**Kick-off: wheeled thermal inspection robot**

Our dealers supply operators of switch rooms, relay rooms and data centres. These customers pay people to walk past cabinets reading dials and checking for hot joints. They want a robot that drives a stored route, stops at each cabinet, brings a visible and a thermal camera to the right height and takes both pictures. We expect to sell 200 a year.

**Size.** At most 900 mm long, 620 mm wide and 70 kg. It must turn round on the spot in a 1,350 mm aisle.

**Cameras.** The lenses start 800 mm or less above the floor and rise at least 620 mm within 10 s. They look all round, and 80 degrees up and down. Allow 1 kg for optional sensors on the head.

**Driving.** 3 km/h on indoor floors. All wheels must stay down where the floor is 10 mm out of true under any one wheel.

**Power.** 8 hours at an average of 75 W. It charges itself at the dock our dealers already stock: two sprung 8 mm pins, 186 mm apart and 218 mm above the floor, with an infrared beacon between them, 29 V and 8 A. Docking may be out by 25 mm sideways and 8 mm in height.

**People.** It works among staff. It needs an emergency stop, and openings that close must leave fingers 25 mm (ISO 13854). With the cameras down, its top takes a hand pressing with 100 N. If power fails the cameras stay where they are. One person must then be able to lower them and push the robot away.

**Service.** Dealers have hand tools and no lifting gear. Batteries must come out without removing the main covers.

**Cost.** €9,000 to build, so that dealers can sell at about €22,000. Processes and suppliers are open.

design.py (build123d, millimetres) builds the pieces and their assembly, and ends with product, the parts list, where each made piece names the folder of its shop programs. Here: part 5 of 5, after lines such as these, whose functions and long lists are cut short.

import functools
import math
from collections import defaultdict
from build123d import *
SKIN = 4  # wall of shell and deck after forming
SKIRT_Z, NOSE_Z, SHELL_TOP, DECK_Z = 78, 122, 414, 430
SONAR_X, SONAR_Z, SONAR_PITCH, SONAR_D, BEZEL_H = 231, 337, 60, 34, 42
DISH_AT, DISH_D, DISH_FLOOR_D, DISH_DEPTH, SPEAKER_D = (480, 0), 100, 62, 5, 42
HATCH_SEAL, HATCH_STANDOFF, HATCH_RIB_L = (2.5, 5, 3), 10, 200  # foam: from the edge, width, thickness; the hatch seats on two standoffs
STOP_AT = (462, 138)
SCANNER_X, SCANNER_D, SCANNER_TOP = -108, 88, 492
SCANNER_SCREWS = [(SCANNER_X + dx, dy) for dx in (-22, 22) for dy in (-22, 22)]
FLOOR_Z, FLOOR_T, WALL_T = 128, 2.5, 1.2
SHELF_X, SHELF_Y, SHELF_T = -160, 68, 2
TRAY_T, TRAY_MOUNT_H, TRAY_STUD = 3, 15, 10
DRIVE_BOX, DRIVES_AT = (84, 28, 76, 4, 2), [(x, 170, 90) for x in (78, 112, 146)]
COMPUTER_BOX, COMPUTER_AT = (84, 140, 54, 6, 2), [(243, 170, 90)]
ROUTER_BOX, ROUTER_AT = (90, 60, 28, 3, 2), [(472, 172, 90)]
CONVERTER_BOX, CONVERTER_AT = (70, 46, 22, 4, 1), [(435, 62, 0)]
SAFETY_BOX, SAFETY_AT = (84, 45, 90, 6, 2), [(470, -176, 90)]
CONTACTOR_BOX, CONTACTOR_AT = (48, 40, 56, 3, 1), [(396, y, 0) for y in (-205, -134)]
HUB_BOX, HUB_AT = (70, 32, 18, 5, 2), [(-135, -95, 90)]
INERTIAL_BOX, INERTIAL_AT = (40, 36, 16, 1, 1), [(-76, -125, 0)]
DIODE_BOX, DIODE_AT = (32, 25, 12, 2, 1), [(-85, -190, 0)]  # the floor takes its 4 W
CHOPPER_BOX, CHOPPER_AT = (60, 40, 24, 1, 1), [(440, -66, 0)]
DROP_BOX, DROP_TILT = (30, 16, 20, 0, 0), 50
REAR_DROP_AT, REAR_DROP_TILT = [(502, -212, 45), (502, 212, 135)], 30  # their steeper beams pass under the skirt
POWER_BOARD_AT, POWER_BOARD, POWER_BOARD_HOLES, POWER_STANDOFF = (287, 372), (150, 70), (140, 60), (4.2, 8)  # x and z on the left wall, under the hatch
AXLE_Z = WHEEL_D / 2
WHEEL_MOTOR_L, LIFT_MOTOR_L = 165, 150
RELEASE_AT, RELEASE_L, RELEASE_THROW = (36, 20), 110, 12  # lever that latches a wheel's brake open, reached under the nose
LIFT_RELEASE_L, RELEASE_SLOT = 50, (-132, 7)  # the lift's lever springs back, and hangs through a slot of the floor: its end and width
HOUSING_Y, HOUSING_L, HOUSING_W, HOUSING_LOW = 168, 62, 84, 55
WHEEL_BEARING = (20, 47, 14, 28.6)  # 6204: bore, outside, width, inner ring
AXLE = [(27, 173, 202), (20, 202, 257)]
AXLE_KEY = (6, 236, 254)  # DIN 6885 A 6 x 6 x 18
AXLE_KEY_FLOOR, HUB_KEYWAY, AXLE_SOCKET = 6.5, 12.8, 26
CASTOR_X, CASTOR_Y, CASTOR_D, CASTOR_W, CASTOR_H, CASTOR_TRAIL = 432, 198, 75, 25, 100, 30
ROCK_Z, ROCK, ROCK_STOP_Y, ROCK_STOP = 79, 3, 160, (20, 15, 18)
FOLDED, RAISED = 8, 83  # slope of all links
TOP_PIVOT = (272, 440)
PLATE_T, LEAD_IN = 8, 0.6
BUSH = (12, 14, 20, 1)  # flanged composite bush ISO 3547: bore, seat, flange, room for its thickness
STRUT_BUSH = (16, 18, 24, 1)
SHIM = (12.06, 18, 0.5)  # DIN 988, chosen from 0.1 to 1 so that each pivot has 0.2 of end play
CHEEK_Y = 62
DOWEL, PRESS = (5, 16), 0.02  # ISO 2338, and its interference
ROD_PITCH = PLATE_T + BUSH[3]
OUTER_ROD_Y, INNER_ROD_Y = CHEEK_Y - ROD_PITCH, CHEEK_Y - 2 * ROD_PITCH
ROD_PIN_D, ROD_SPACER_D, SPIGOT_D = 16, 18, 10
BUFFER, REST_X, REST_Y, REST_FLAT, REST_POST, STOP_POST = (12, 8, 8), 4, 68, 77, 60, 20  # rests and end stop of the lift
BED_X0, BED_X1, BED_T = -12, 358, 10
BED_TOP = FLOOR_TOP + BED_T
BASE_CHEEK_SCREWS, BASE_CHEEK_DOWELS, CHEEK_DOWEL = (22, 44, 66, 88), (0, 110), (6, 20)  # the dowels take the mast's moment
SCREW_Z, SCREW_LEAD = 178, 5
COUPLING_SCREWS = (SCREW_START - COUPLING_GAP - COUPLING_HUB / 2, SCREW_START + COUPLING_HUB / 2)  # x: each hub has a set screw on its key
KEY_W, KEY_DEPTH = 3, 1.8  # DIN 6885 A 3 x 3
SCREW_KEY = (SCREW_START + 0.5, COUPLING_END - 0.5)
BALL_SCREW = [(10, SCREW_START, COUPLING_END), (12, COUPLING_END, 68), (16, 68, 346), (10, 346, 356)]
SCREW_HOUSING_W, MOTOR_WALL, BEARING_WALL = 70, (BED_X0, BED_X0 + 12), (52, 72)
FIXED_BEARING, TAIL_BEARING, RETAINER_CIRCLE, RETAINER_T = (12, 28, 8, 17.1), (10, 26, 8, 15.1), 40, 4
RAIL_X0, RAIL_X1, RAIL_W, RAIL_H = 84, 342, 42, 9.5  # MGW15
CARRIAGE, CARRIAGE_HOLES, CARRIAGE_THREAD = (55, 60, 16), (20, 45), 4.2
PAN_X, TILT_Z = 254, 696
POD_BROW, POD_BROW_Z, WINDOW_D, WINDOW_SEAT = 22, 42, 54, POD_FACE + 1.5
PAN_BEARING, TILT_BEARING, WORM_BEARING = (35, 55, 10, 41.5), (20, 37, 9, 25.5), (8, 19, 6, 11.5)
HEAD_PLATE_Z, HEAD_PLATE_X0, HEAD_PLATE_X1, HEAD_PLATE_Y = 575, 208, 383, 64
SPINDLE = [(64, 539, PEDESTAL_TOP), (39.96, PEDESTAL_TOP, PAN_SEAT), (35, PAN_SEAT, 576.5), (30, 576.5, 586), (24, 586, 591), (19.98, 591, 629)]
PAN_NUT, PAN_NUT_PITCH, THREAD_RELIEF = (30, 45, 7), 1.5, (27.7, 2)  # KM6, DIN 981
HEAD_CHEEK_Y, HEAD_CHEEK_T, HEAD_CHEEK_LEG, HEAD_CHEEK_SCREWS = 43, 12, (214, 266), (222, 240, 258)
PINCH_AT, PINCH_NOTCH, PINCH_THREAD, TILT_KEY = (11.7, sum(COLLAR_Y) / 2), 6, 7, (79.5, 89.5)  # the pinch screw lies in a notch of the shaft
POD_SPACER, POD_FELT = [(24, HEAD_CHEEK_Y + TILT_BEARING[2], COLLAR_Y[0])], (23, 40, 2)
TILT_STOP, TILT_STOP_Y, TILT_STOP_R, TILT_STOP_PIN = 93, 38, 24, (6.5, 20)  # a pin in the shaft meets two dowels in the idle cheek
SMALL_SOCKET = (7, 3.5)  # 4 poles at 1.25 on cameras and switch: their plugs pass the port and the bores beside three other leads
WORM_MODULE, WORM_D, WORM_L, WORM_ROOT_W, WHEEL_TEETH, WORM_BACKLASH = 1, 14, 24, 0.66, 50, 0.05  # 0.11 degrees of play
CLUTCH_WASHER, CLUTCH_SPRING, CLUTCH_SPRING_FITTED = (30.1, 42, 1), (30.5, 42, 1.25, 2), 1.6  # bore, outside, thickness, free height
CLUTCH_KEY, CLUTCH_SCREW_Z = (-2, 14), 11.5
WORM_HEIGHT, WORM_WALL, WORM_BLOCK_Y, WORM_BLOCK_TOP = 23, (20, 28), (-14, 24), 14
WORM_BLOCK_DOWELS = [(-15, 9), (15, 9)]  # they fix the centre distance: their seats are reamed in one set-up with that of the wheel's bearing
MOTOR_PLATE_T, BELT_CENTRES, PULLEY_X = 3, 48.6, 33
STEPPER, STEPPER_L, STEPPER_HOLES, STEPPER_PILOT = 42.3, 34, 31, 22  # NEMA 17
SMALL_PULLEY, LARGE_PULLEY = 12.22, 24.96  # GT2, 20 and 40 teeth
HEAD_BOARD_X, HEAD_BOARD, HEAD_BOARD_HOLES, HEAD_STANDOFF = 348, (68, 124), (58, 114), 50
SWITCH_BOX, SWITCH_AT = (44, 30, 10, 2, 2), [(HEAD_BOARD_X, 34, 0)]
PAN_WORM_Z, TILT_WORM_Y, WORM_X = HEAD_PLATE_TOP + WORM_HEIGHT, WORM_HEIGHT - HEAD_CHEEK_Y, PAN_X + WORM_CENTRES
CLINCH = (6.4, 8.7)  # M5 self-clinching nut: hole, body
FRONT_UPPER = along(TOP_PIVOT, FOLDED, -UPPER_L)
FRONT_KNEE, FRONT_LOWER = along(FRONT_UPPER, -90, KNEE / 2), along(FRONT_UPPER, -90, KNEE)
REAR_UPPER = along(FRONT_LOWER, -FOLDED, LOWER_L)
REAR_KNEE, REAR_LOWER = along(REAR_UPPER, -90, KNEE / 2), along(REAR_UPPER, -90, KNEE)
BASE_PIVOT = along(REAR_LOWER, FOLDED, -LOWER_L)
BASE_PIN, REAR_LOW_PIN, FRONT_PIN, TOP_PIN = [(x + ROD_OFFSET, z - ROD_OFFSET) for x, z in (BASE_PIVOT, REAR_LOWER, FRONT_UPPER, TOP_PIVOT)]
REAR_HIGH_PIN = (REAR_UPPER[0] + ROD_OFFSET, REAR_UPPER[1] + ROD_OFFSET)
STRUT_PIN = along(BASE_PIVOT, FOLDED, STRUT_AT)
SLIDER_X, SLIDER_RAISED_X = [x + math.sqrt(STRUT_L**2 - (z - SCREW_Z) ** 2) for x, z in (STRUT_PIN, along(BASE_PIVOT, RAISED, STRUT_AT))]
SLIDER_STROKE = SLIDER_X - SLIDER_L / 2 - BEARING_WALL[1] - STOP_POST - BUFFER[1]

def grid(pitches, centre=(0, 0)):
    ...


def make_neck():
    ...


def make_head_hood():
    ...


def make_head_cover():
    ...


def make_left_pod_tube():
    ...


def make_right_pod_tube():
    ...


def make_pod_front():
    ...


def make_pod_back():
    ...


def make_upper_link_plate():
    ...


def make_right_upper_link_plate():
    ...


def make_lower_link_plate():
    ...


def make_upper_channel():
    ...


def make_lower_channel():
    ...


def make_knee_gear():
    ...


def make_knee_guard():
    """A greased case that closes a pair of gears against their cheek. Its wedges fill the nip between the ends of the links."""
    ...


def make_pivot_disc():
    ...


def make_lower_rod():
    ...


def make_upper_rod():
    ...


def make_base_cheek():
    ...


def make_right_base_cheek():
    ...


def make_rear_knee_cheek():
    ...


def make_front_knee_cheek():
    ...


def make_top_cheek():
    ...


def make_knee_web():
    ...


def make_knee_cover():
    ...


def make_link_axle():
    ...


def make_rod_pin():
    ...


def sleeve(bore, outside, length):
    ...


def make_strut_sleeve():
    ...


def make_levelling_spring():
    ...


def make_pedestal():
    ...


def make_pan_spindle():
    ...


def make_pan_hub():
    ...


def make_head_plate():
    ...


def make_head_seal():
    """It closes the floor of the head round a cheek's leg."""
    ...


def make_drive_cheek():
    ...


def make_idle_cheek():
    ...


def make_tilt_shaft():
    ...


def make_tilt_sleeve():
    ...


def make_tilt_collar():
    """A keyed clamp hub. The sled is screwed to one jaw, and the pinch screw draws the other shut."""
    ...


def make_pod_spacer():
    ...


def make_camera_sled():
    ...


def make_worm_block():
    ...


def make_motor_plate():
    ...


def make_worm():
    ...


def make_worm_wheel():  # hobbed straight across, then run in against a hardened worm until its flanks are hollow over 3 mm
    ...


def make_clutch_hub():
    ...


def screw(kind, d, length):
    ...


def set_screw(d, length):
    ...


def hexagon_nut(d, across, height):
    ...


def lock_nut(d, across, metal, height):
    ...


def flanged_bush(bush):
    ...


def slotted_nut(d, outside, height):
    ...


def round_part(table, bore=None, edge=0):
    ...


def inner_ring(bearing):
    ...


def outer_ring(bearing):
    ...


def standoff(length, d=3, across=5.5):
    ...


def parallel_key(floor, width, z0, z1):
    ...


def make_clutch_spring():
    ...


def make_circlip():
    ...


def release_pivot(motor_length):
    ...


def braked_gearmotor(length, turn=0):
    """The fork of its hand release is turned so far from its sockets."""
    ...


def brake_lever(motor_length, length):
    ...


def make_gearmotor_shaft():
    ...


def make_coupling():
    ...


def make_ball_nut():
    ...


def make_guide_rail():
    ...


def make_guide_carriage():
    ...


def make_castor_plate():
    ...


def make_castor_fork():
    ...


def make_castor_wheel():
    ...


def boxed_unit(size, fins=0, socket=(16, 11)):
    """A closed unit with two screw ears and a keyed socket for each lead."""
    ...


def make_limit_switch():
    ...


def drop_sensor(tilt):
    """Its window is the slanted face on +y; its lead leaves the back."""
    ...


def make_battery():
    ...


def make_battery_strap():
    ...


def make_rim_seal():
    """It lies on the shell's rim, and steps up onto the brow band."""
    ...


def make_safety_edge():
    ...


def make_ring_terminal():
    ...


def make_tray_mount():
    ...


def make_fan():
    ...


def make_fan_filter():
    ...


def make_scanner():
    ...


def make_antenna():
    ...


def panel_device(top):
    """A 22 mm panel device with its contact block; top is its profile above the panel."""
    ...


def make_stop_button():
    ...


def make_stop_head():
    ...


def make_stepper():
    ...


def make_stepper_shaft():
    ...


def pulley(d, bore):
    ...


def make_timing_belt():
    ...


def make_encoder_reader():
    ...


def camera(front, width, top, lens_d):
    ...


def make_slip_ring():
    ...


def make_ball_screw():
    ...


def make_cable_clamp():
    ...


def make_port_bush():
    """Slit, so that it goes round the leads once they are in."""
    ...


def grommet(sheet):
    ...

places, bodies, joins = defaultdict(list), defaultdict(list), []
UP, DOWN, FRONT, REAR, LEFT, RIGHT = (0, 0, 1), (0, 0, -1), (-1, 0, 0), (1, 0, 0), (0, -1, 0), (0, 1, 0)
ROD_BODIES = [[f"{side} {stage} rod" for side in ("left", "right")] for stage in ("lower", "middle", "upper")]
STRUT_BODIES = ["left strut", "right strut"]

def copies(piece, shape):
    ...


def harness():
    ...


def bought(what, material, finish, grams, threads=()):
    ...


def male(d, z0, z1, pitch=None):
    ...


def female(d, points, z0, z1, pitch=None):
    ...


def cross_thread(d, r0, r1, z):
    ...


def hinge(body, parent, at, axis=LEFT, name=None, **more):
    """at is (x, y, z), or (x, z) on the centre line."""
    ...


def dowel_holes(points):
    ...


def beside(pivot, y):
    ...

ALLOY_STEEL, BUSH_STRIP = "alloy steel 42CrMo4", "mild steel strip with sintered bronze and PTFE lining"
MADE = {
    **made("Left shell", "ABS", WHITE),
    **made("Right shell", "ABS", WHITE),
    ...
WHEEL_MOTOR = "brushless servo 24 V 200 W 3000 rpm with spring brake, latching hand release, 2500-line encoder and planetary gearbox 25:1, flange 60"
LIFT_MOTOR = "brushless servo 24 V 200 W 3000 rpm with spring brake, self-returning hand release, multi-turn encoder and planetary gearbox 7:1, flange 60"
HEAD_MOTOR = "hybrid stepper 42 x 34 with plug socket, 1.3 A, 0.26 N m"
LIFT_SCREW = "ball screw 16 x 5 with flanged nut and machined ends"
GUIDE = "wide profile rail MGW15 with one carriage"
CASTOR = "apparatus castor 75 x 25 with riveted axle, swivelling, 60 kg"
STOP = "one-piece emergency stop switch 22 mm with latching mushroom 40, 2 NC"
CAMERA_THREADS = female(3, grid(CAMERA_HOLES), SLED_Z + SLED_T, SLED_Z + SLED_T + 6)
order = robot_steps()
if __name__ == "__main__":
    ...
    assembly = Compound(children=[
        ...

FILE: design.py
        *copies("Strut sleeve", make_strut_sleeve()),  # Strut sleeve
        *copies("Base cheek", make_base_cheek()),  # Base cheek
        *copies("Right base cheek", make_right_base_cheek()),  # Right base cheek
        *copies("Rear knee cheek", make_rear_knee_cheek()),  # Rear knee cheek
        *copies("Front knee cheek", make_front_knee_cheek()),  # Front knee cheek
        *copies("Top cheek", make_top_cheek()),  # Top cheek
        *copies("Knee web", make_knee_web()),  # Knee web
        *copies("Knee cover", make_knee_cover()),  # Knee cover
        *copies("Lower rod", make_lower_rod()),  # Lower rod
        *copies("Upper rod", make_upper_rod()),  # Upper rod
        *copies("Levelling spring", make_levelling_spring()),  # Levelling spring
        *copies("Rod pin", make_rod_pin()),  # Rod pin
        *copies("Link axle", make_link_axle()),  # Link axle
        *copies("Lower link plate", make_lower_link_plate()),  # Lower link plate
        *copies("Upper link plate", make_upper_link_plate()),  # Upper link plate
        *copies("Right upper link plate", make_right_upper_link_plate()),  # Right upper link plate
        *copies("Lower channel", make_lower_channel()),  # Lower channel
        *copies("Upper channel", make_upper_channel()),  # Upper channel
        *copies("Knee gear", make_knee_gear()),  # Knee gear
        *copies("Knee guard", make_knee_guard()),  # Knee guard
        *copies("Pivot disc", make_pivot_disc()),  # Pivot disc
        *copies("Pedestal", make_pedestal()),  # Pedestal
        *copies("Neck", make_neck()),  # Neck
        *copies("Pan spindle", make_pan_spindle()),  # Pan spindle
        *copies("Pan hub", make_pan_hub()),  # Pan hub
        *copies("Head plate", make_head_plate()),  # Head plate
        *copies("Head seal", make_head_seal()),  # Head seal
        *copies("Drive cheek", make_drive_cheek()),  # Drive cheek
        *copies("Idle cheek", make_idle_cheek()),  # Idle cheek
        *copies("Head hood", make_head_hood()),  # Head hood
        *copies("Head cover", make_head_cover()),  # Head cover
        *copies("Worm block", make_worm_block()),  # Worm block
        *copies("Motor plate", make_motor_plate()),  # Motor plate
        *copies("Worm", make_worm()),  # Worm
        *copies("Worm wheel", make_worm_wheel()),  # Worm wheel
        *copies("Clutch hub", make_clutch_hub()),  # Clutch hub
        *copies("Tilt shaft", make_tilt_shaft()),  # Tilt shaft
        *copies("Tilt sleeve", make_tilt_sleeve()),  # Tilt sleeve
        *copies("Tilt collar", make_tilt_collar()),  # Tilt collar
        *copies("Pod spacer", make_pod_spacer()),  # Pod spacer
        *copies("Camera sled", make_camera_sled()),  # Camera sled
        *copies("Left pod tube", make_left_pod_tube()),  # Left pod tube
        *copies("Right pod tube", make_right_pod_tube()),  # Right pod tube
        *copies("Pod front", make_pod_front()),  # Pod front
        *copies("Pod back", make_pod_back()),  # Pod back
        *copies("Set screw M4x8", set_screw(4, 8)),  # Set screw M4x8
        *copies("Set screw M4x6", set_screw(4, 6)),  # Set screw M4x6
        *copies("Set screw M3x4", set_screw(3, 4)),  # Set screw M3x4
        *copies("Lock nut M4", lock_nut(4, 7, 3.2, 5)),  # Lock nut M4
        *copies("Lock nut M5", lock_nut(5, 8, 4.7, 6.2)),  # Lock nut M5
        *copies("Lock nut M6", lock_nut(6, 10, 5.2, 7)),  # Lock nut M6
        *copies("Lock nut M8", lock_nut(8, 13, 6.8, 9.2)),  # Lock nut M8
        *copies("Threaded insert", round_part([(5, -8, 0)], 4)),  # Threaded insert
        *copies("Clinch nut", round_part([(CLINCH[0], -0.9, 0), (CLINCH[1], 0, 2)], 5)),  # Clinch nut
        *copies("Clinch standoff", sleeve(3, *POWER_STANDOFF)),  # Clinch standoff
        *copies("Hatch standoff", sleeve(3, POWER_STANDOFF[0], HATCH_STANDOFF)),  # Hatch standoff
        *copies("Wheel bearing inner", inner_ring(WHEEL_BEARING)),  # Wheel bearing inner
        *copies("Wheel bearing outer", outer_ring(WHEEL_BEARING)),  # Wheel bearing outer
        *copies("Tail bearing inner", inner_ring(TAIL_BEARING)),  # Tail bearing inner
        *copies("Tail bearing outer", outer_ring(TAIL_BEARING)),  # Tail bearing outer
        *copies("Worm bearing inner", inner_ring(WORM_BEARING)),  # Worm bearing inner
        *copies("Worm bearing outer", outer_ring(WORM_BEARING)),  # Worm bearing outer
        *copies("Pan bearing inner", inner_ring(PAN_BEARING)),  # Pan bearing inner
        *copies("Pan bearing outer", outer_ring(PAN_BEARING)),  # Pan bearing outer
        *copies("Tilt bearing inner", inner_ring(TILT_BEARING)),  # Tilt bearing inner
        *copies("Tilt bearing outer", outer_ring(TILT_BEARING)),  # Tilt bearing outer
        *copies("Screw bearing inner", inner_ring(FIXED_BEARING)),  # Screw bearing inner
        *copies("Screw bearing outer", outer_ring(FIXED_BEARING)),  # Screw bearing outer
        *copies("Strut bush", flanged_bush(STRUT_BUSH)),  # Strut bush
        *copies("Cable clamp", make_cable_clamp()),  # Cable clamp
        *copies("Bush", flanged_bush(BUSH)),  # Bush
        *copies("Shim", sleeve(*SHIM)),  # Shim
        *copies("Dowel 5x16", round_part([(DOWEL[0], 0, DOWEL[1])], edge=0.5)),  # Dowel 5x16
        *copies("Dowel 5x20", round_part([(DOWEL[0], 0, TILT_STOP_PIN[1])], edge=0.5)),  # Dowel 5x20
        *copies("Dowel 6x20", round_part([(CHEEK_DOWEL[0], 0, CHEEK_DOWEL[1])], edge=0.5)),  # Dowel 6x20
        *copies("Rod spacer", sleeve(12.2, ROD_SPACER_D, ROD_PITCH - 0.1)),  # Rod spacer
        *copies("Flange screw M6x10", screw("Flange", 6, 10)),  # Flange screw M6x10
        *copies("Battery strap", make_battery_strap()),  # Battery strap
        *copies("Rim seal", make_rim_seal()),  # Rim seal
        *copies("Ring terminal", make_ring_terminal()),  # Ring terminal
        *copies("Axle key", parallel_key(AXLE_KEY_FLOOR, *AXLE_KEY)),  # Axle key
        *copies("Screw key", parallel_key(BALL_SCREW[0][0] / 2 - KEY_DEPTH, KEY_W, *SCREW_KEY)),  # Screw key
        *copies("Tilt key", parallel_key(TILT_BEARING[0] / 2 - KEY_DEPTH, KEY_W, *TILT_KEY)),  # Tilt key
        *copies("Clutch key", parallel_key(TILT_BEARING[0] / 2 - KEY_DEPTH, KEY_W, *CLUTCH_KEY)),  # Clutch key
        *copies("Clutch washer", sleeve(*CLUTCH_WASHER)),  # Clutch washer
        *copies("Clutch spring", make_clutch_spring()),  # Clutch spring
        *copies("Clutch nut", slotted_nut(*PAN_NUT)),  # Clutch nut
        *copies("Circlip", make_circlip()),  # Circlip
        *copies("Lip seal", sleeve(32, 42, 7)),  # Lip seal
        *copies("Felt ring", sleeve(*POD_FELT)),  # Felt ring
        *copies("Screw lock nut", slotted_nut(12, 17, 8)),  # Screw lock nut
        *copies("Pan lock nut", slotted_nut(*PAN_NUT)),  # Pan lock nut
        *copies("Standoff M3x50", standoff(HEAD_STANDOFF)),  # Standoff M3x50
        *copies("Standoff M4x20", standoff(STOP_POST, 4, 7)),  # Standoff M4x20
        *copies("Standoff M4x60", standoff(REST_POST, 4, 7)),  # Standoff M4x60
        *copies("Floor grommet", grommet(FLOOR_T)),  # Floor grommet
        *copies("Wall grommet", grommet(WALL_T)),  # Wall grommet
        *copies("Bulkhead grommet", grommet(SHELF_T)),  # Bulkhead grommet
        *copies("Port bush", make_port_bush()),  # Port bush
        *copies("Rock stop", round_part([(6, -ROCK_STOP[2], 0), (ROCK_STOP[0], 0, ROCK_STOP[1])])),  # Rock stop
        *copies("Lift buffer", round_part([(4, -BUFFER[2], 0), (BUFFER[0], 0, BUFFER[1])])),  # Lift buffer
        *copies("Tray mount", make_tray_mount()),  # Tray mount
        *copies("Wheel gearmotor", braked_gearmotor(WHEEL_MOTOR_L)),  # Wheel gearmotor
        *copies("Wheel gearmotor shaft", make_gearmotor_shaft()),  # Wheel gearmotor shaft
        *copies("Brake lever", brake_lever(WHEEL_MOTOR_L, RELEASE_L)),  # Brake lever
        *copies("Lift gearmotor", braked_gearmotor(LIFT_MOTOR_L, -90)),  # Lift gearmotor
        *copies("Lift brake lever", brake_lever(LIFT_MOTOR_L, LIFT_RELEASE_L)),  # Lift brake lever
        *copies("Lift gearmotor shaft", make_gearmotor_shaft()),  # Lift gearmotor shaft
        *copies("Coupling", make_coupling()),  # Coupling
        *copies("Ball screw", make_ball_screw()),  # Ball screw
        *copies("Ball nut", make_ball_nut()),  # Ball nut
        *copies("Guide rail", make_guide_rail()),  # Guide rail
        *copies("Guide carriage", make_guide_carriage()),  # Guide carriage
        *copies("Castor plate", make_castor_plate()),  # Castor plate
        *copies("Castor fork", make_castor_fork()),  # Castor fork
        *copies("Castor wheel", make_castor_wheel()),  # Castor wheel
        *copies("Battery", make_battery()),  # Battery
        *copies("Servo drive", boxed_unit(DRIVE_BOX)),  # Servo drive
        *copies("Computer", boxed_unit(COMPUTER_BOX, 6)),  # Computer
        *copies("Converter", boxed_unit(CONVERTER_BOX)),  # Converter
        *copies("Router", boxed_unit(ROUTER_BOX)),  # Router
        *copies("Safety relay", boxed_unit(SAFETY_BOX)),  # Safety relay
        *copies("Contactor", boxed_unit(CONTACTOR_BOX)),  # Contactor
        *copies("Sensor hub", boxed_unit(HUB_BOX)),  # Sensor hub
        *copies("Inertial unit", boxed_unit(INERTIAL_BOX)),  # Inertial unit
        *copies("Drop sensor", drop_sensor(DROP_TILT)),  # Drop sensor
        *copies("Rear drop sensor", drop_sensor(REAR_DROP_TILT)),  # Rear drop sensor
        *copies("Charge diode", boxed_unit(DIODE_BOX)),  # Charge diode
        *copies("Brake chopper", boxed_unit(CHOPPER_BOX)),  # Brake chopper
        *copies("Limit switch", make_limit_switch()),  # Limit switch
        *copies("Fan", make_fan()),  # Fan
        *copies("Fan filter", make_fan_filter()),  # Fan filter
        *copies("Scanner", make_scanner()),  # Scanner
        *copies("Antenna", make_antenna()),  # Antenna
        *copies("Antenna nut", hexagon_nut(6, 10, 3)),  # Antenna nut
        *copies("Stop button", make_stop_button()),  # Stop button
        *copies("Stop head", make_stop_head()),  # Stop head
        *copies("Main switch", panel_device([(14.75, 0), (14.75, 5, 1), (0, 5)])),  # Main switch
        *copies("Reset button", panel_device([(14.75, 0), (14.75, 3, 1), (9, 3), (9, 5, 1), (0, 5)])),  # Reset button
        *copies("Panel nut", slotted_nut(22, 29, 6)),  # Panel nut
        *copies("Speaker", round_part([(40, -20, -3), (56, -3, 0), (SPEAKER_D, 0, SKIN + 2)], edge=0.5)),  # Speaker
        *copies("Side sonar", round_part([(SONAR_D - 4, -22, 0), (SONAR_D, 0, 1.5)], edge=0.4)),  # Side sonar
        *copies("Front sonar", round_part([(22, 0, 21)], edge=0.5)),  # Front sonar
        *copies("Rear sonar", round_part([(22, -20, 0), (28, 0, 2)], edge=0.4)),  # Rear sonar
        *copies("Safety edge", make_safety_edge()),  # Safety edge
        *copies("Dock sensor", round_part([(24, 0, 12), (14, 12, 16)], edge=0.5)),  # Dock sensor
        *copies("Slip ring", make_slip_ring()),  # Slip ring
        *copies("Ethernet switch", boxed_unit(SWITCH_BOX, socket=SMALL_SOCKET)),  # Ethernet switch
        *copies("Stepper", make_stepper()),  # Stepper
        *copies("Stepper shaft", make_stepper_shaft()),  # Stepper shaft
        *copies("Large pulley", pulley(LARGE_PULLEY, 8)),  # Large pulley
        *copies("Small pulley", pulley(SMALL_PULLEY, 5)),  # Small pulley
        *copies("Timing belt", make_timing_belt()),  # Timing belt
        *copies("Encoder ring", sleeve(20.05, 36, 7)),  # Encoder ring
        *copies("Encoder reader", make_encoder_reader()),  # Encoder reader
        *copies("Visible camera", camera(-55, 50, 26, 46)),  # Visible camera
        *copies("Thermal camera", camera(-40, 44, 22, 40)),  # Thermal camera
        *copies("Visible window", round_part([(WINDOW_D + 6, 0, 2)])),  # Visible window
        *copies("Thermal window", round_part([(WINDOW_D + 6, 0, 2)])),  # Thermal window
        *copies("Button screw M4x8", screw("Button", 4, 8)),  # Button screw M4x8
        *copies("Button screw M4x12", screw("Button", 4, 12)),  # Button screw M4x12
        *copies("Button screw M5x8", screw("Button", 5, 8)),  # Button screw M5x8
        *copies("Button screw M5x14", screw("Button", 5, 14)),  # Button screw M5x14
        *copies("Button screw M6x14", screw("Button", 6, 14)),  # Button screw M6x14
        *copies("Button screw M8x16", screw("Button", 8, 16)),  # Button screw M8x16
        *copies("Cap screw M3x6", screw("Cap", 3, 6)),  # Cap screw M3x6
        *copies("Cap screw M3x8", screw("Cap", 3, 8)),  # Cap screw M3x8
        *copies("Cap screw M3x10", screw("Cap", 3, 10)),  # Cap screw M3x10
        *copies("Cap screw M3x16", screw("Cap", 3, 16)),  # Cap screw M3x16
        *copies("Cap screw M3x30", screw("Cap", 3, 30)),  # Cap screw M3x30
        *copies("Cap screw M4x10", screw("Cap", 4, 10)),  # Cap screw M4x10
        *copies("Cap screw M4x12", screw("Cap", 4, 12)),  # Cap screw M4x12
        *copies("Cap screw M4x16", screw("Cap", 4, 16)),  # Cap screw M4x16
        *copies("Cap screw M4x25", screw("Cap", 4, 25)),  # Cap screw M4x25
        *copies("Cap screw M4x30", screw("Cap", 4, 30)),  # Cap screw M4x30
        *copies("Cap screw M4x45", screw("Cap", 4, 45)),  # Cap screw M4x45
        *copies("Cap screw M5x14", screw("Cap", 5, 14)),  # Cap screw M5x14
        *copies("Cap screw M5x16", screw("Cap", 5, 16)),  # Cap screw M5x16
        *copies("Cap screw M5x20", screw("Cap", 5, 20)),  # Cap screw M5x20
        *copies("Cap screw M5x30", screw("Cap", 5, 30)),  # Cap screw M5x30
        *copies("Cap screw M6x16", screw("Cap", 6, 16)),  # Cap screw M6x16
        *copies("Cap screw M6x30", screw("Cap", 6, 30)),  # Cap screw M6x30
        *copies("Cap screw M8x12", screw("Cap", 8, 12)),  # Cap screw M8x12
        *copies("Cap screw M8x16", screw("Cap", 8, 16)),  # Cap screw M8x16
        *copies("Sunk screw M3x12", screw("Sunk", 3, 12)),  # Sunk screw M3x12
        *copies("Sunk screw M3x16", screw("Sunk", 3, 16)),  # Sunk screw M3x16
        *copies("Sunk screw M4x12", screw("Sunk", 4, 12)),  # Sunk screw M4x12
        *copies("Sunk screw M4x16", screw("Sunk", 4, 16)),  # Sunk screw M4x16
        *copies("Sunk screw M4x20", screw("Sunk", 4, 20)),  # Sunk screw M4x20
        *copies("Sunk screw M5x14", screw("Sunk", 5, 14)),  # Sunk screw M5x14
        *copies("Sunk screw M5x16", screw("Sunk", 5, 16)),  # Sunk screw M5x16
        *copies("Sunk screw M6x16", screw("Sunk", 6, 16)),  # Sunk screw M6x16
    ])
    # Each pair of rods and the struts: their bodies, what carries them and where, what they hold and where, and their y
    BARS = [
        (ROD_BODIES[0], "frame", BASE_PIN, "rear knee", REAR_LOW_PIN, OUTER_ROD_Y),
        (ROD_BODIES[1], "rear knee", REAR_HIGH_PIN, "front knee", FRONT_PIN, INNER_ROD_Y),
        (ROD_BODIES[2], "front knee", FRONT_PIN, "pedestal", TOP_PIN, OUTER_ROD_Y),
        (STRUT_BODIES, "slider", (SLIDER_X, SCREW_Z), "lower link", STRUT_PIN, CARRIAGE[1] / 2 + 1),
    ]
    SIDES = ((-1, "left"), (1, "right"))
    product = {
        "name": "Wheeled thermal inspection robot",
        "yearly": 200,
        "pieces": {
            **MADE,
            "Set screw M4x8": {"bought": "ISO4026 M4x8"},
            "Set screw M4x6": {"bought": "ISO4026 M4x6"},
            "Set screw M3x4": {"bought": "ISO4026 M3x4"},
            "Lock nut M4": {"bought": "ISO10511 M4"},
            "Lock nut M5": {"bought": "ISO7040 M5"},
            "Lock nut M6": {"bought": "ISO7040 M6"},
            "Lock nut M8": {"bought": "ISO7040 M8"},
            "Threaded insert": {"bought": "INSERT M4x8"},
            "Clinch nut": {"bought": "CLINCH M5"},
            "Clinch standoff": {"bought": "STANDOFF M3x8"},
            "Hatch standoff": {"bought": "STANDOFF M3x10"},
            "Wheel bearing inner": {"bought": "BEARING 6204"},
            "Wheel bearing outer": {"bought": "BEARING 6204"},
            "Tail bearing inner": {"bought": "BEARING 6000"},
            "Tail bearing outer": {"bought": "BEARING 6000"},
            "Worm bearing inner": {"bought": "BEARING 698"},
            "Worm bearing outer": {"bought": "BEARING 698"},
            "Pan bearing inner": bought("ball bearing 6907-2RS, 35 x 55 x 10", "bearing steel 100Cr6", "steel", 28),
            "Pan bearing outer": bought("ball bearing 6907-2RS, 35 x 55 x 10", "bearing steel 100Cr6", "steel", 46),
            "Tilt bearing inner": bought("ball bearing 6904-2RS, 20 x 37 x 9", "bearing steel 100Cr6", "steel", 13),
            "Tilt bearing outer": bought("ball bearing 6904-2RS, 20 x 37 x 9", "bearing steel 100Cr6", "steel", 24),
            "Screw bearing inner": bought("ball bearing 7001 B, angular contact, 12 x 28 x 8, matched face to face", "bearing steel 100Cr6", "steel", 8),
            "Screw bearing outer": bought("ball bearing 7001 B, angular contact, 12 x 28 x 8, matched face to face", "bearing steel 100Cr6", "steel", 13),
            "Strut bush": bought("flanged composite bush 16 x 18 x 9, flange 24", BUSH_STRIP, "tin-plated steel", 5.1),
            "Cable clamp": bought("self-adhesive snap-in cable clamp for two 5 mm cables", "PA6", "black plastic", 2),
            "Bush": bought("flanged composite bush 12 x 14 x 9, flange 20", BUSH_STRIP, "tin-plated steel", 4),
            "Shim": bought("shim ring 12 x 18 x 0.5, steel, DIN 988", "steel strip, cold rolled", "steel", 0.56),
            "Dowel 5x16": {"bought": "ISO2338 5x16"},
            "Dowel 5x20": {"bought": "ISO2338 5x20"},
            "Dowel 6x20": {"bought": "ISO2338 6x20"},
            "Rod spacer": bought("spacer sleeve 12.2 x 18 x 9, nylon", "PA6", "white plastic", 1.4),
            "Flange screw M6x10": bought("flanged button head screw ISO 7380-2 M6x10", "bolt steel 23MnB4", "zinc steel", 4, male(6, 0, -10)),
            "Battery strap": bought("two-part webbing strap 38 mm with plastic cam buckle and eyelets", "polyester webbing", "black fabric", 30),
            "Rim seal": bought("self-adhesive closed-cell foam tape 4 x 2", "foam", "black rubber", 3),
            "Ring terminal": bought("insulated crimp cable lug with M4 eye, for 1.5 mm2", "copper", "blue plastic", 1),
            "Axle key": bought("parallel key DIN 6885 A 6 x 6 x 18", "steel C45", "steel", 5),
            "Screw key": bought("parallel key DIN 6885 A 3 x 3 x 10", "steel C45", "steel", 0.7),
            "Tilt key": bought("parallel key DIN 6885 A 3 x 3 x 10", "steel C45", "steel", 0.7),
            "Clutch key": bought("parallel key DIN 6885 A 3 x 3 x 16", "steel C45", "steel", 1.1),
            "Clutch washer": bought("shim ring 30 x 42 x 1, steel, DIN 988", "steel strip, cold rolled", "steel", 5.3),
            "Clutch spring": {**bought("disc spring 42 x 30.5 x 1.25, 2 high, 1000 N at 1.6", "spring steel", "blackened steel", 6.5), "flexible": True},
            "Clutch nut": bought("bearing lock nut KM6, M30 x 1.5", "steel C45", "blackened steel", 43, female(PAN_NUT[0], [(0, 0)], 0, PAN_NUT[2], PAN_NUT_PITCH)),
            "Circlip": {**bought("external circlip DIN 471 12 x 1", "spring steel", "blackened steel", 0.6), "flexible": True},
            "Lip seal": bought("radial shaft seal 32 x 42 x 7", "rubber NBR", "black rubber", 8),
            "Felt ring": bought("felt washer 23 x 40 x 2", "felt", "grey felt", 0.6),
            "Screw lock nut": bought("bearing lock nut M12 x 1", "steel C45", "blackened steel", 8, female(12, [(0, 0)], 0, 8, 1)),
            "Pan lock nut": bought("bearing lock nut KM6, M30 x 1.5", "steel C45", "blackened steel", 43, female(PAN_NUT[0], [(0, 0)], 0, PAN_NUT[2], PAN_NUT_PITCH)),
            "Standoff M3x50": bought("hexagon standoff M3 x 50, male and female", "brass C360", "brass", 10, male(3, 0, -6) + female(3, [(0, 0)], HEAD_STANDOFF, HEAD_STANDOFF - 8)),
            "Standoff M4x20": bought("hexagon standoff M4 x 20, male and female", "steel", "zinc steel", 6, male(4, 0, -8) + female(4, [(0, 0)], STOP_POST, STOP_POST - 10)),
            "Standoff M4x60": bought("hexagon standoff M4 x 60, male and female", "steel", "zinc steel", 20, male(4, 0, -8) + female(4, [(0, 0)], REST_POST, REST_POST - 10)),
            "Floor grommet": bought("rubber grommet for a 30 mm hole in 2.5 mm sheet", "rubber EPDM", "black rubber", 4),
            "Wall grommet": bought("rubber grommet for a 30 mm hole in 1.2 mm sheet", "rubber EPDM", "black rubber", 4),
            "Bulkhead grommet": bought("rubber grommet for a 30 mm hole in 2 mm sheet", "rubber EPDM", "black rubber", 4),
            "Port bush": bought("slit nylon cable bush for an 11 mm hole", "PA6", "black plastic", 0.3),
            "Rock stop": bought("rubber buffer 20 x 15 with stud M6 x 18", "rubber NR", "black rubber", 14, male(6, 0, -ROCK_STOP[2])),
            "Lift buffer": bought("hard rubber buffer 12 x 8 with stud M4 x 8, 90 Shore A", "rubber NBR", "black rubber", 3, male(4, 0, -BUFFER[2])),
            "Tray mount": bought("rubber buffer mount 15 x 15 M4, stud 10 mm and tapped hole", "rubber NR", "black rubber", 8, male(4, 0, -TRAY_STUD) + female(4, [(0, 0)], TRAY_MOUNT_H, TRAY_MOUNT_H - 6)),
            "Wheel gearmotor": bought(WHEEL_MOTOR, "aluminium", "black paint", 1850),
            "Wheel gearmotor shaft": bought(WHEEL_MOTOR, "alloy steel 42CrMo4", "steel", 150),
            "Brake lever": bought(WHEEL_MOTOR, "steel", "red paint", 40),
            "Lift gearmotor": bought(LIFT_MOTOR, "aluminium", "black paint", 1650),
            "Lift gearmotor shaft": bought(LIFT_MOTOR, "alloy steel 42CrMo4", "steel", 150),
            "Lift brake lever": bought(LIFT_MOTOR, "steel", "red paint", 25),
            "Coupling": bought("jaw coupling size 14, 30 x 35, keyed bores 14 and 10, a set screw in each hub, 98 Shore spider, 12.5 N m", "aluminium", "aluminium", 55, cross_thread(4, 7, 15, COUPLING_SCREWS[0]) + cross_thread(4, 5, 15, COUPLING_SCREWS[1])),
            "Ball screw": bought(LIFT_SCREW, "hardened shaft steel", "steel", 440, male(12, BALL_SCREW[1][1], BEARING_WALL[0], 1)),
            "Ball nut": bought(LIFT_SCREW, "case-hardening steel 16MnCr5", "steel", 190),
            "Guide rail": bought(GUIDE, "stainless steel 420", "steel", 730),
            "Guide carriage": bought(GUIDE, "stainless steel 420", "steel", 143, female(4, grid(CARRIAGE_HOLES), CARRIAGE[2], CARRIAGE[2] - CARRIAGE_THREAD)),
            "Castor plate": bought(CASTOR, "zinc steel", "zinc steel", 153),
            "Castor fork": bought(CASTOR, "zinc steel", "zinc steel", 194),
            "Castor wheel": bought(CASTOR, "rubber", "black rubber", 92),
            "Battery": bought("LiFePO4 battery pack 25.6 V 15 Ah for parallel use, with protection board, thermistor and 30 A fuse", "ABS", "black plastic", 3100),
            "Servo drive": bought("servo drive 24 V 10 A, 30 A peak, CANopen, with brake output, enable, limit and slow-speed inputs", "aluminium", "black paint", 260),
            "Computer": bought("fanless industrial computer 24 V 25 W, wide-range supply, with CAN and sensor inputs", "aluminium", "dark grey paint", 850),
            "Converter": bought("dc converter 18 to 36 V in, regulated 24 V 3 A out", "aluminium", "aluminium", 130),
            "Router": bought("wireless router with 5-port Ethernet switch and passive PoE, 24 V 5 W", "aluminium", "black paint", 220),
            "Safety relay": bought("two-channel safety relay 24 V 3 W with inputs for stop, two safety edges and a scanner field, feedback loop, three instant outputs, an on-delayed one and status contact", "PA6", "yellow plastic", 260),
            "Contactor": bought("dc contactor 100 A with mirror contact, coil 24 V 2 W", "PA6", "black plastic", 190),
            "Sensor hub": bought("sensor hub with nine inputs, RS-485, 5 V 0.5 W", "PBT-GF30", "grey plastic", 60),
            "Inertial unit": bought("inertial measurement unit 5 V 0.3 W", "aluminium", "red paint", 45),
            "Drop sensor": bought(f"photoelectric drop sensor with beam angled {DROP_TILT} degrees, 5 V 0.1 W", "ABS", "black plastic", 12),
            "Rear drop sensor": bought(f"photoelectric drop sensor with beam angled {REAR_DROP_TILT} degrees, 5 V 0.1 W", "ABS", "black plastic", 12),
            "Charge diode": bought("Schottky diode module 60 V 30 A with insulated base", "PBT-GF30", "black plastic", 30),
            "Brake chopper": bought("shunt regulator 31 V with built-in 2.2 ohm resistor, 430 W peak, 20 W lasting", "aluminium", "aluminium", 110),
            "Limit switch": bought("inductive proximity sensor 24 V, 4 mm range", "PBT-GF30", "yellow plastic", 12),
            "Fan": bought("fan 60 x 15, 24 V 1.5 W", "PBT-GF30", "black plastic", 40),
            "Fan filter": bought("filter guard 60 x 60 with washable mat", "PA6", "black plastic", 10),
            "Scanner": bought("laser scanner 24 V 4 W, 25 m, Ethernet, with field outputs", "PC", "#241c1e plastic", 480, female(4, [(x - SCANNER_X, y) for x, y in SCANNER_SCREWS], 0, 8)),
            "Antenna": bought("hinged rod antenna 2.4 and 5 GHz with bulkhead stud", "ABS", "#77767a plastic", 30, male(6, 0, -12, 0.75)),
            "Antenna nut": bought("panel nut M6 x 0.75", "brass C360", "brass", 1.5, female(6, [(0, 0)], 0, 3, 0.75)),
            "Stop button": bought(STOP, "PA6", "red plastic", 42, male(22, -0.5, -14, 1.5)),
            "Stop head": bought(STOP, "PA6", "red plastic", 14),
            "Main switch": bought("key switch 22 mm, 24 V 10 A", "PA6", "black plastic", 50, male(22, -0.5, -14, 1.5)),
            "Reset button": bought("piezo push button 22 mm, 24 V, 1 NO", "aluminium", "blue paint", 35, male(22, -0.5, -14, 1.5)),
            "Panel nut": bought("fixing ring M22 x 1.5", "PA6", "grey plastic", 4, female(22, [(0, 0)], 0, 6, 1.5)),
            "Speaker": bought("intercom speaker with microphone and grille 5 V 2 W", "ABS", "black plastic", 60),
            "Side sonar": bought("ultrasonic range sensor 30 mm, 5 V 0.1 W", "ABS", "black plastic", 20),
            "Front sonar": bought("ultrasonic range sensor 22 mm, 5 V 0.1 W", "ABS", "black plastic", 12),
            "Rear sonar": bought("ultrasonic range sensor M22 x 1.5, 5 V 0.1 W", "ABS", "black plastic", 13, male(22, -0.5, -14, 1.5)),
            "Safety edge": bought("self-adhesive safety edge 24 x 20 x 190 with 8k2 end resistor", "rubber EPDM", "black rubber", 42),
            "Dock sensor": bought("infrared docking receiver 5 V 0.1 W", "PC", "white plastic", 8),
            "Slip ring": bought("capsule slip ring 22 mm, Ethernet and 4 x 2 A, with rotor plugs under 9 mm across corners", "PBT-GF30", "black plastic", 45),
            "Ethernet switch": bought("embedded Ethernet switch, three ports 100BASE-TX, 12 V 0.5 W", "ABS", "black plastic", 25),
            "Stepper": bought(HEAD_MOTOR, "laminated steel", "black paint", 216, female(3, grid((STEPPER_HOLES, STEPPER_HOLES)), 0, -4.5)),
            "Stepper shaft": bought(HEAD_MOTOR, "stainless steel 303", "ground steel", 4),
            "Large pulley": bought("timing pulley GT2, 40 teeth, 6 mm belt, bore 8", "aluminium", "aluminium", 15, cross_thread(3, 4, 9, 3.5)),
            "Small pulley": bought("timing pulley GT2, 20 teeth, 6 mm belt, bore 5", "aluminium", "aluminium", 6, cross_thread(3, 2.5, 7.5, 3.5)),
            "Timing belt": {**bought("timing belt round-tooth 2 mm, 6 wide, endless, 158 long, 79 teeth", "rubber", "black rubber", 1.2), "flexible": True},
            "Encoder ring": bought("magnetic encoder ring 36, bore 20", "stainless steel 430", "dark grey", 30),
            "Encoder reader": bought("magnetic encoder reader 5 V, absolute 14 bit", "FR4", "green", 10),
            "Visible camera": bought("zoom block camera 2 MP 25x, Ethernet and RS-485, 12 V 5 W", "aluminium", "black paint", 290, CAMERA_THREADS),
            "Thermal camera": bought("radiometric thermal camera 256 x 192, Ethernet, 12 V 3 W", "aluminium", "black paint", 220, CAMERA_THREADS),
            "Visible window": bought("coated glass window 60 x 2", "glass", "#2b1f33", 14),
            "Thermal window": bought("germanium window 60 x 2", "glass", "#2b1f33", 30),
            "Button screw M4x8": {"bought": "ISO7380 M4x8", "finish": "stainless steel"},
            "Button screw M4x12": {"bought": "ISO7380 M4x12", "finish": "stainless steel"},
            "Button screw M5x8": {"bought": "ISO7380 M5x8", "finish": "stainless steel"},
            "Button screw M5x14": {"bought": "ISO7380 M5x14", "finish": "stainless steel"},
            "Button screw M6x14": {"bought": "ISO7380 M6x14", "finish": "stainless steel"},
            "Button screw M8x16": {"bought": "ISO7380 M8x16", "finish": "stainless steel"},
            "Cap screw M3x6": {"bought": "ISO4762 M3x6"},
            "Cap screw M3x8": {"bought": "ISO4762 M3x8"},
            "Cap screw M3x10": {"bought": "ISO4762 M3x10"},
            "Cap screw M3x16": {"bought": "ISO4762 M3x16"},
            "Cap screw M3x30": {"bought": "ISO4762 M3x30"},
            "Cap screw M4x10": {"bought": "ISO4762 M4x10"},
            "Cap screw M4x12": {"bought": "ISO4762 M4x12"},
            "Cap screw M4x16": {"bought": "ISO4762 M4x16"},
            "Cap screw M4x25": {"bought": "ISO4762 M4x25"},
            "Cap screw M4x30": {"bought": "ISO4762 M4x30"},
            "Cap screw M4x45": {"bought": "ISO4762 M4x45"},
            "Cap screw M5x14": {"bought": "ISO4762 M5x14"},
            "Cap screw M5x16": {"bought": "ISO4762 M5x16"},
            "Cap screw M5x20": {"bought": "ISO4762 M5x20"},
            "Cap screw M5x30": {"bought": "ISO4762 M5x30"},
            "Cap screw M6x16": {"bought": "ISO4762 M6x16"},
            "Cap screw M6x30": {"bought": "ISO4762 M6x30"},
            "Cap screw M8x12": {"bought": "ISO4762 M8x12"},
            "Cap screw M8x16": {"bought": "ISO4762 M8x16"},
            "Sunk screw M3x12": {"bought": "ISO10642 M3x12", "finish": "blackened steel"},
            "Sunk screw M3x16": {"bought": "ISO10642 M3x16", "finish": "stainless steel"},
            "Sunk screw M4x12": {"bought": "ISO10642 M4x12", "finish": "blackened steel"},
            "Sunk screw M4x16": {"bought": "ISO10642 M4x16", "finish": "stainless steel"},
            "Sunk screw M4x20": {"bought": "ISO10642 M4x20", "finish": "stainless steel"},
            "Sunk screw M5x14": {"bought": "ISO10642 M5x14", "finish": "stainless steel"},
            "Sunk screw M5x16": {"bought": "ISO10642 M5x16", "finish": "stainless steel"},
            "Sunk screw M6x16": {"bought": "ISO10642 M6x16", "finish": "blackened steel"},
        },
        "bodies": dict(bodies),
        "joins": joins,

        "joints": [
            *[hinge(side + " wheel", "frame", (0, s * (AXLE[1][1] + WHEEL_BEARING[2]), AXLE_Z)) for s, side in SIDES],
            hinge("beam", "frame", (CASTOR_X, 0, ROCK_Z), REAR, range=[-ROCK, ROCK], holds_by="load"),  # nothing sets it: both castors follow the floor
            *[
                hinge(side + " wheel release", "frame", (-RELEASE_AT[0], s * (HOUSING_Y + release_pivot(WHEEL_MOTOR_L)[1]), AXLE_Z), (0, 0, -s), range=[0, RELEASE_THROW], holds_by=[f"Wheel gearmotor-{k}", f"Brake lever-{k}"])
                for k, (s, side) in enumerate(SIDES, 1)
            ],
            hinge("lift release", "frame", (BED_X0 + release_pivot(LIFT_MOTOR_L)[1], SCREW_Z - RELEASE_AT[0]), RIGHT, range=[0, RELEASE_THROW], holds_by=["Lift gearmotor-1", "Lift brake lever-1"]),
            *[hinge(side + " fork", "beam", (CASTOR_X, s * CASTOR_Y, CASTOR_H - 10), UP) for s, side in SIDES],
            *[hinge(side + " castor", side + " fork", (CASTOR_X + CASTOR_TRAIL, s * CASTOR_Y, CASTOR_D / 2)) for s, side in SIDES],
            hinge("lower link", "frame", BASE_PIVOT, name="lift", range=[0, RAISED - FOLDED]),  # with the lift up the robot only creeps
            hinge("rear knee", "lower link", REAR_LOWER),
            hinge("middle link", "rear knee", REAR_UPPER),
            hinge("front knee", "middle link", FRONT_LOWER),
            hinge("upper link", "front knee", FRONT_UPPER),
            hinge("pedestal", "upper link", TOP_PIVOT),
            {"name": "slider", "type": "slide", "on": "frame", "moves": "slider", "at": [SLIDER_X, 0, BED_TOP + RAIL_H], "axis": list(FRONT), "range": [0, SLIDER_STROKE]},
            hinge("lift screw", "frame", (BEARING_WALL[0], SCREW_Z), REAR),
            *[hinge(names[s > 0], parent, beside(start, s * (y + PLATE_T / 2))) for names, parent, start, _, _, y in BARS for s in (-1, 1)],
            hinge("head", "pedestal", (PAN_X, SPINDLE[2][1] + PAN_BEARING[2]), UP, name="pan", range=[-180, 180]),
            hinge("pods", "head", (PAN_X, TILT_Z), RIGHT, name="tilt", range=[-TILT_STOP, TILT_STOP]),
            hinge("pan worm", "head", (WORM_X, PAN_WORM_Z)),
            hinge("pan rotor", "head", (WORM_X + BELT_CENTRES, -WORM_WALL[1], PAN_WORM_Z)),
            hinge("tilt worm", "head", (WORM_X, TILT_WORM_Y, TILT_Z), UP),
            hinge("tilt rotor", "head", (WORM_X + BELT_CENTRES, TILT_WORM_Y, TILT_Z + WORM_WALL[1]), UP),
            {"name": "stop", "type": "slide", "on": "frame", "moves": "stop head", "at": [*STOP_AT, DECK_Z + 8], "axis": list(DOWN), "range": [0, 5], "holds_by": ["Stop button-1", "Stop head-1"]},
        ],
        "stops": [
            {"joint": "beam", "at": -ROCK, "between": ["Castor beam-1", "Rock stop-1"]},
            {"joint": "beam", "at": ROCK, "between": ["Castor beam-1", "Rock stop-2"]},
            {"joint": "lift", "at": 0, "between": ["Rear knee cheek-1", "Lift buffer-1"]},
            {"joint": "slider", "at": SLIDER_STROKE, "between": ["Slider-1", "Lift buffer-3"]},
            {"joint": "tilt", "at": -TILT_STOP, "between": ["Dowel 5x20-1", "Dowel 5x16-13"]},
            {"joint": "tilt", "at": TILT_STOP, "between": ["Dowel 5x20-1", "Dowel 5x16-14"]},
        ],
        # The gears load the two lower pairs of rods one way at every height. The spring does so for the top pair, which the head's weight does not.
        "springs": [{"copy": "Levelling spring-1", "from": ["front knee", beside(FRONT_PIN, 0)], "to": ["pedestal", beside(TOP_PIN, 0)]}],
        "loops": [{"between": [names[s > 0], held], "at": beside(end, s * (y + PLATE_T / 2)), "axis": list(LEFT)} for names, _, _, held, end, y in BARS for s in (-1, 1)],
        "couples": [
            {"follows": "middle link", "drive": "rear knee", "ratio": 1, "between": ["Knee gear-2", "Knee gear-1"]},
            {"follows": "upper link", "drive": "front knee", "ratio": 1, "between": ["Knee gear-4", "Knee gear-3"]},
            {"follows": "lift screw", "drive": "slider", "ratio": 360 / SCREW_LEAD, "between": ["Ball screw-1", "Ball nut-1"], "unit": True},
            {"follows": "pan worm", "drive": "pan", "ratio": -WHEEL_TEETH, "between": ["Worm-1", "Worm wheel-1"]},  # the worm drives, and the head carries it round the fixed wheel
            {"follows": "tilt worm", "drive": "tilt", "ratio": WHEEL_TEETH, "between": ["Worm-2", "Worm wheel-2"]},
            {"follows": "pan rotor", "drive": "pan worm", "between": ["Small pulley-1", "Large pulley-1"], "belt": "Timing belt-1"},
            {"follows": "tilt rotor", "drive": "tilt worm", "between": ["Small pulley-2", "Large pulley-2"], "belt": "Timing belt-2"},
        ],
        # Wheels: 0.64 N m x 25 x 0.94. Lift: 0.64 N m x 7 x 0.95 on a lead of 5 gives 4800 N, at an arm of 47 mm when folded;
        # its drive's current limit follows the height, so that the link never gets more than the peak, and it trips at 150 N over the head's weight.
        # Where the arm is longest, 178 mm, 3000 rpm give 11.5 degrees a second.
        # Pan and tilt: 0.09 N m at speed x 2 x 50 x 0.35; the worm locks itself, and the wheel's clutch slips at 6 N m.
        "drives": [
            {"joint": "left wheel", "by": ["Wheel gearmotor-1", "Wheel gearmotor shaft-1"], "rated": 15, "peak": 40, "speed": 700, "brake": True},
            {"joint": "right wheel", "by": ["Wheel gearmotor-2", "Wheel gearmotor shaft-2"], "rated": 15, "peak": 40, "speed": 700, "brake": True},
            {"joint": "lift", "by": ["Lift gearmotor-1", "Lift gearmotor shaft-1"], "rated": 220, "peak": 320, "speed": 11, "brake": True},  # the motor turns the screw; rated at the link
            {"joint": "pan", "by": ["Stepper-1", "Stepper shaft-1"], "rated": 3, "peak": 4.5, "speed": 60},
            {"joint": "tilt", "by": ["Stepper-2", "Stepper shaft-2"], "rated": 3, "peak": 4.5, "speed": 40},
        ],
        "tools": [{"on": "Head hood-1", "at": [PAN_X, 0, TILT_Z], "payload_kg": 1}],
        "rolls": {"along": list(FRONT), "wheels": [["left wheel", "Tyre-1"], ["right wheel", "Tyre-2"], ["left castor", "Castor wheel-1"], ["right castor", "Castor wheel-2"]]},
        # Battery rail, 25.6 V, 2 x 30 A: both packs -> power board (red 10, 2 x 4 mm2). Charge rail, 29 V 8 A: nose contacts -> diode -> 10 A fuse (red and black 4, 1.5 mm2).
        # Drive rail, 25.6 V, 31 A rated, 55 A with both wheels at their peak: board -> first contactor -> second contactor -> board (red 6, silicone 6 mm2).
        # The precharge resistors bridge the second contactor only through a force-guided relay and a PTC fuse; the safety relay feeds its coil and watches its contact (yellow 3).
        # The brake chopper (red 6) holds the drive rail under 31 V when the motors brake with the contactors open.
        # From it each servo drive has a 25 A fuse and a lead of its own (red 9, 2 x 2.5 mm2), and feeds its motor and brake (orange 9, 3 x 2.5 + 2 x 0.5 mm2) and its encoder (green 5).
        # Head motor rail, 25.6 V 2 A fused, also from the drive rail: board -> lift (red 5) -> slip ring -> head board -> two stepper drivers, 1.3 A a phase (orange 3).
        # Control rail, 21 to 29 V, 5 A fused: board -> main switch -> board -> computer and converter (red 4 and 5).
        # Regulated rail, 24 V 3 A: converter -> safety relay, fan and router. The router passes it on with Ethernet (blue 5) to the scanner, and through lift and slip ring to the head board.
        # Head board: 5 V for both encoders (grey 2), 12 V 1 A for the Ethernet switch and each camera (red 2 and 3), RS-485 from the visible camera. Each camera has its own port of the switch (blue 3).
        # Sensor rail, 5 V 1 A: board -> computer -> speaker, right and rear sonars, rear drop sensors, and the hub for the other sonars and drop sensors, dock sensor and inertial unit (grey).
        # Stop button (two channels), both safety edges, the scanner's field and reset -> safety relay -> coils and mirror contacts of both contactors, the enable inputs of the drives,
        # and its state to the computer (yellow): all five motors lose power, and the spring brakes close. The robot reverses at 0.1 m/s, and stops within the stroke of the edges.
        # Raised limit -> lift drive. Lift down -> slow-speed inputs of both wheel drives (yellow 3): without it they are held to 0.2 m/s and 1 m/s2.
        # CAN (green 3): computer -> drives. Antennas (black 3) -> router.
        "cables": harness(),
        "tolerances": {
            "Lift bed": dowel_holes((x, s * (CHEEK_Y - PLATE_T / 2), BED_TOP - BED_T / 2) for x in BASE_CHEEK_DOWELS for s in (-1, 1)),
            **{cheek: dowel_holes((x, BED_TOP - BED_T / 2, PLATE_T / 2) for x in BASE_CHEEK_DOWELS) for cheek in ("Base cheek", "Right base cheek")},
            "Worm block": dowel_holes((u, v, PLATE_T / 2 - WORM_HEIGHT) for u, v in WORM_BLOCK_DOWELS),
            "Head plate": dowel_holes((WORM_X + v, u, HEAD_PLATE_Z + PLATE_T / 2) for u, v in WORM_BLOCK_DOWELS),
            "Drive cheek": dowel_holes((WORM_X + v, TILT_Z + u, HEAD_CHEEK_T / 2) for u, v in WORM_BLOCK_DOWELS),
        },
        "order": order,
        "show": [
            {"move": {"roll": 400}, "seconds": 0.8},
            {"move": {"lift": 55, "pan": 60, "tilt": 15}, "seconds": 5},
            {"move": {"pan": -10, "tilt": -30}, "seconds": 1.2},
        ],
        "spec": {"grams": 55000, "volts": 25.6, "watts": 75, "run_hours": 8},
    }
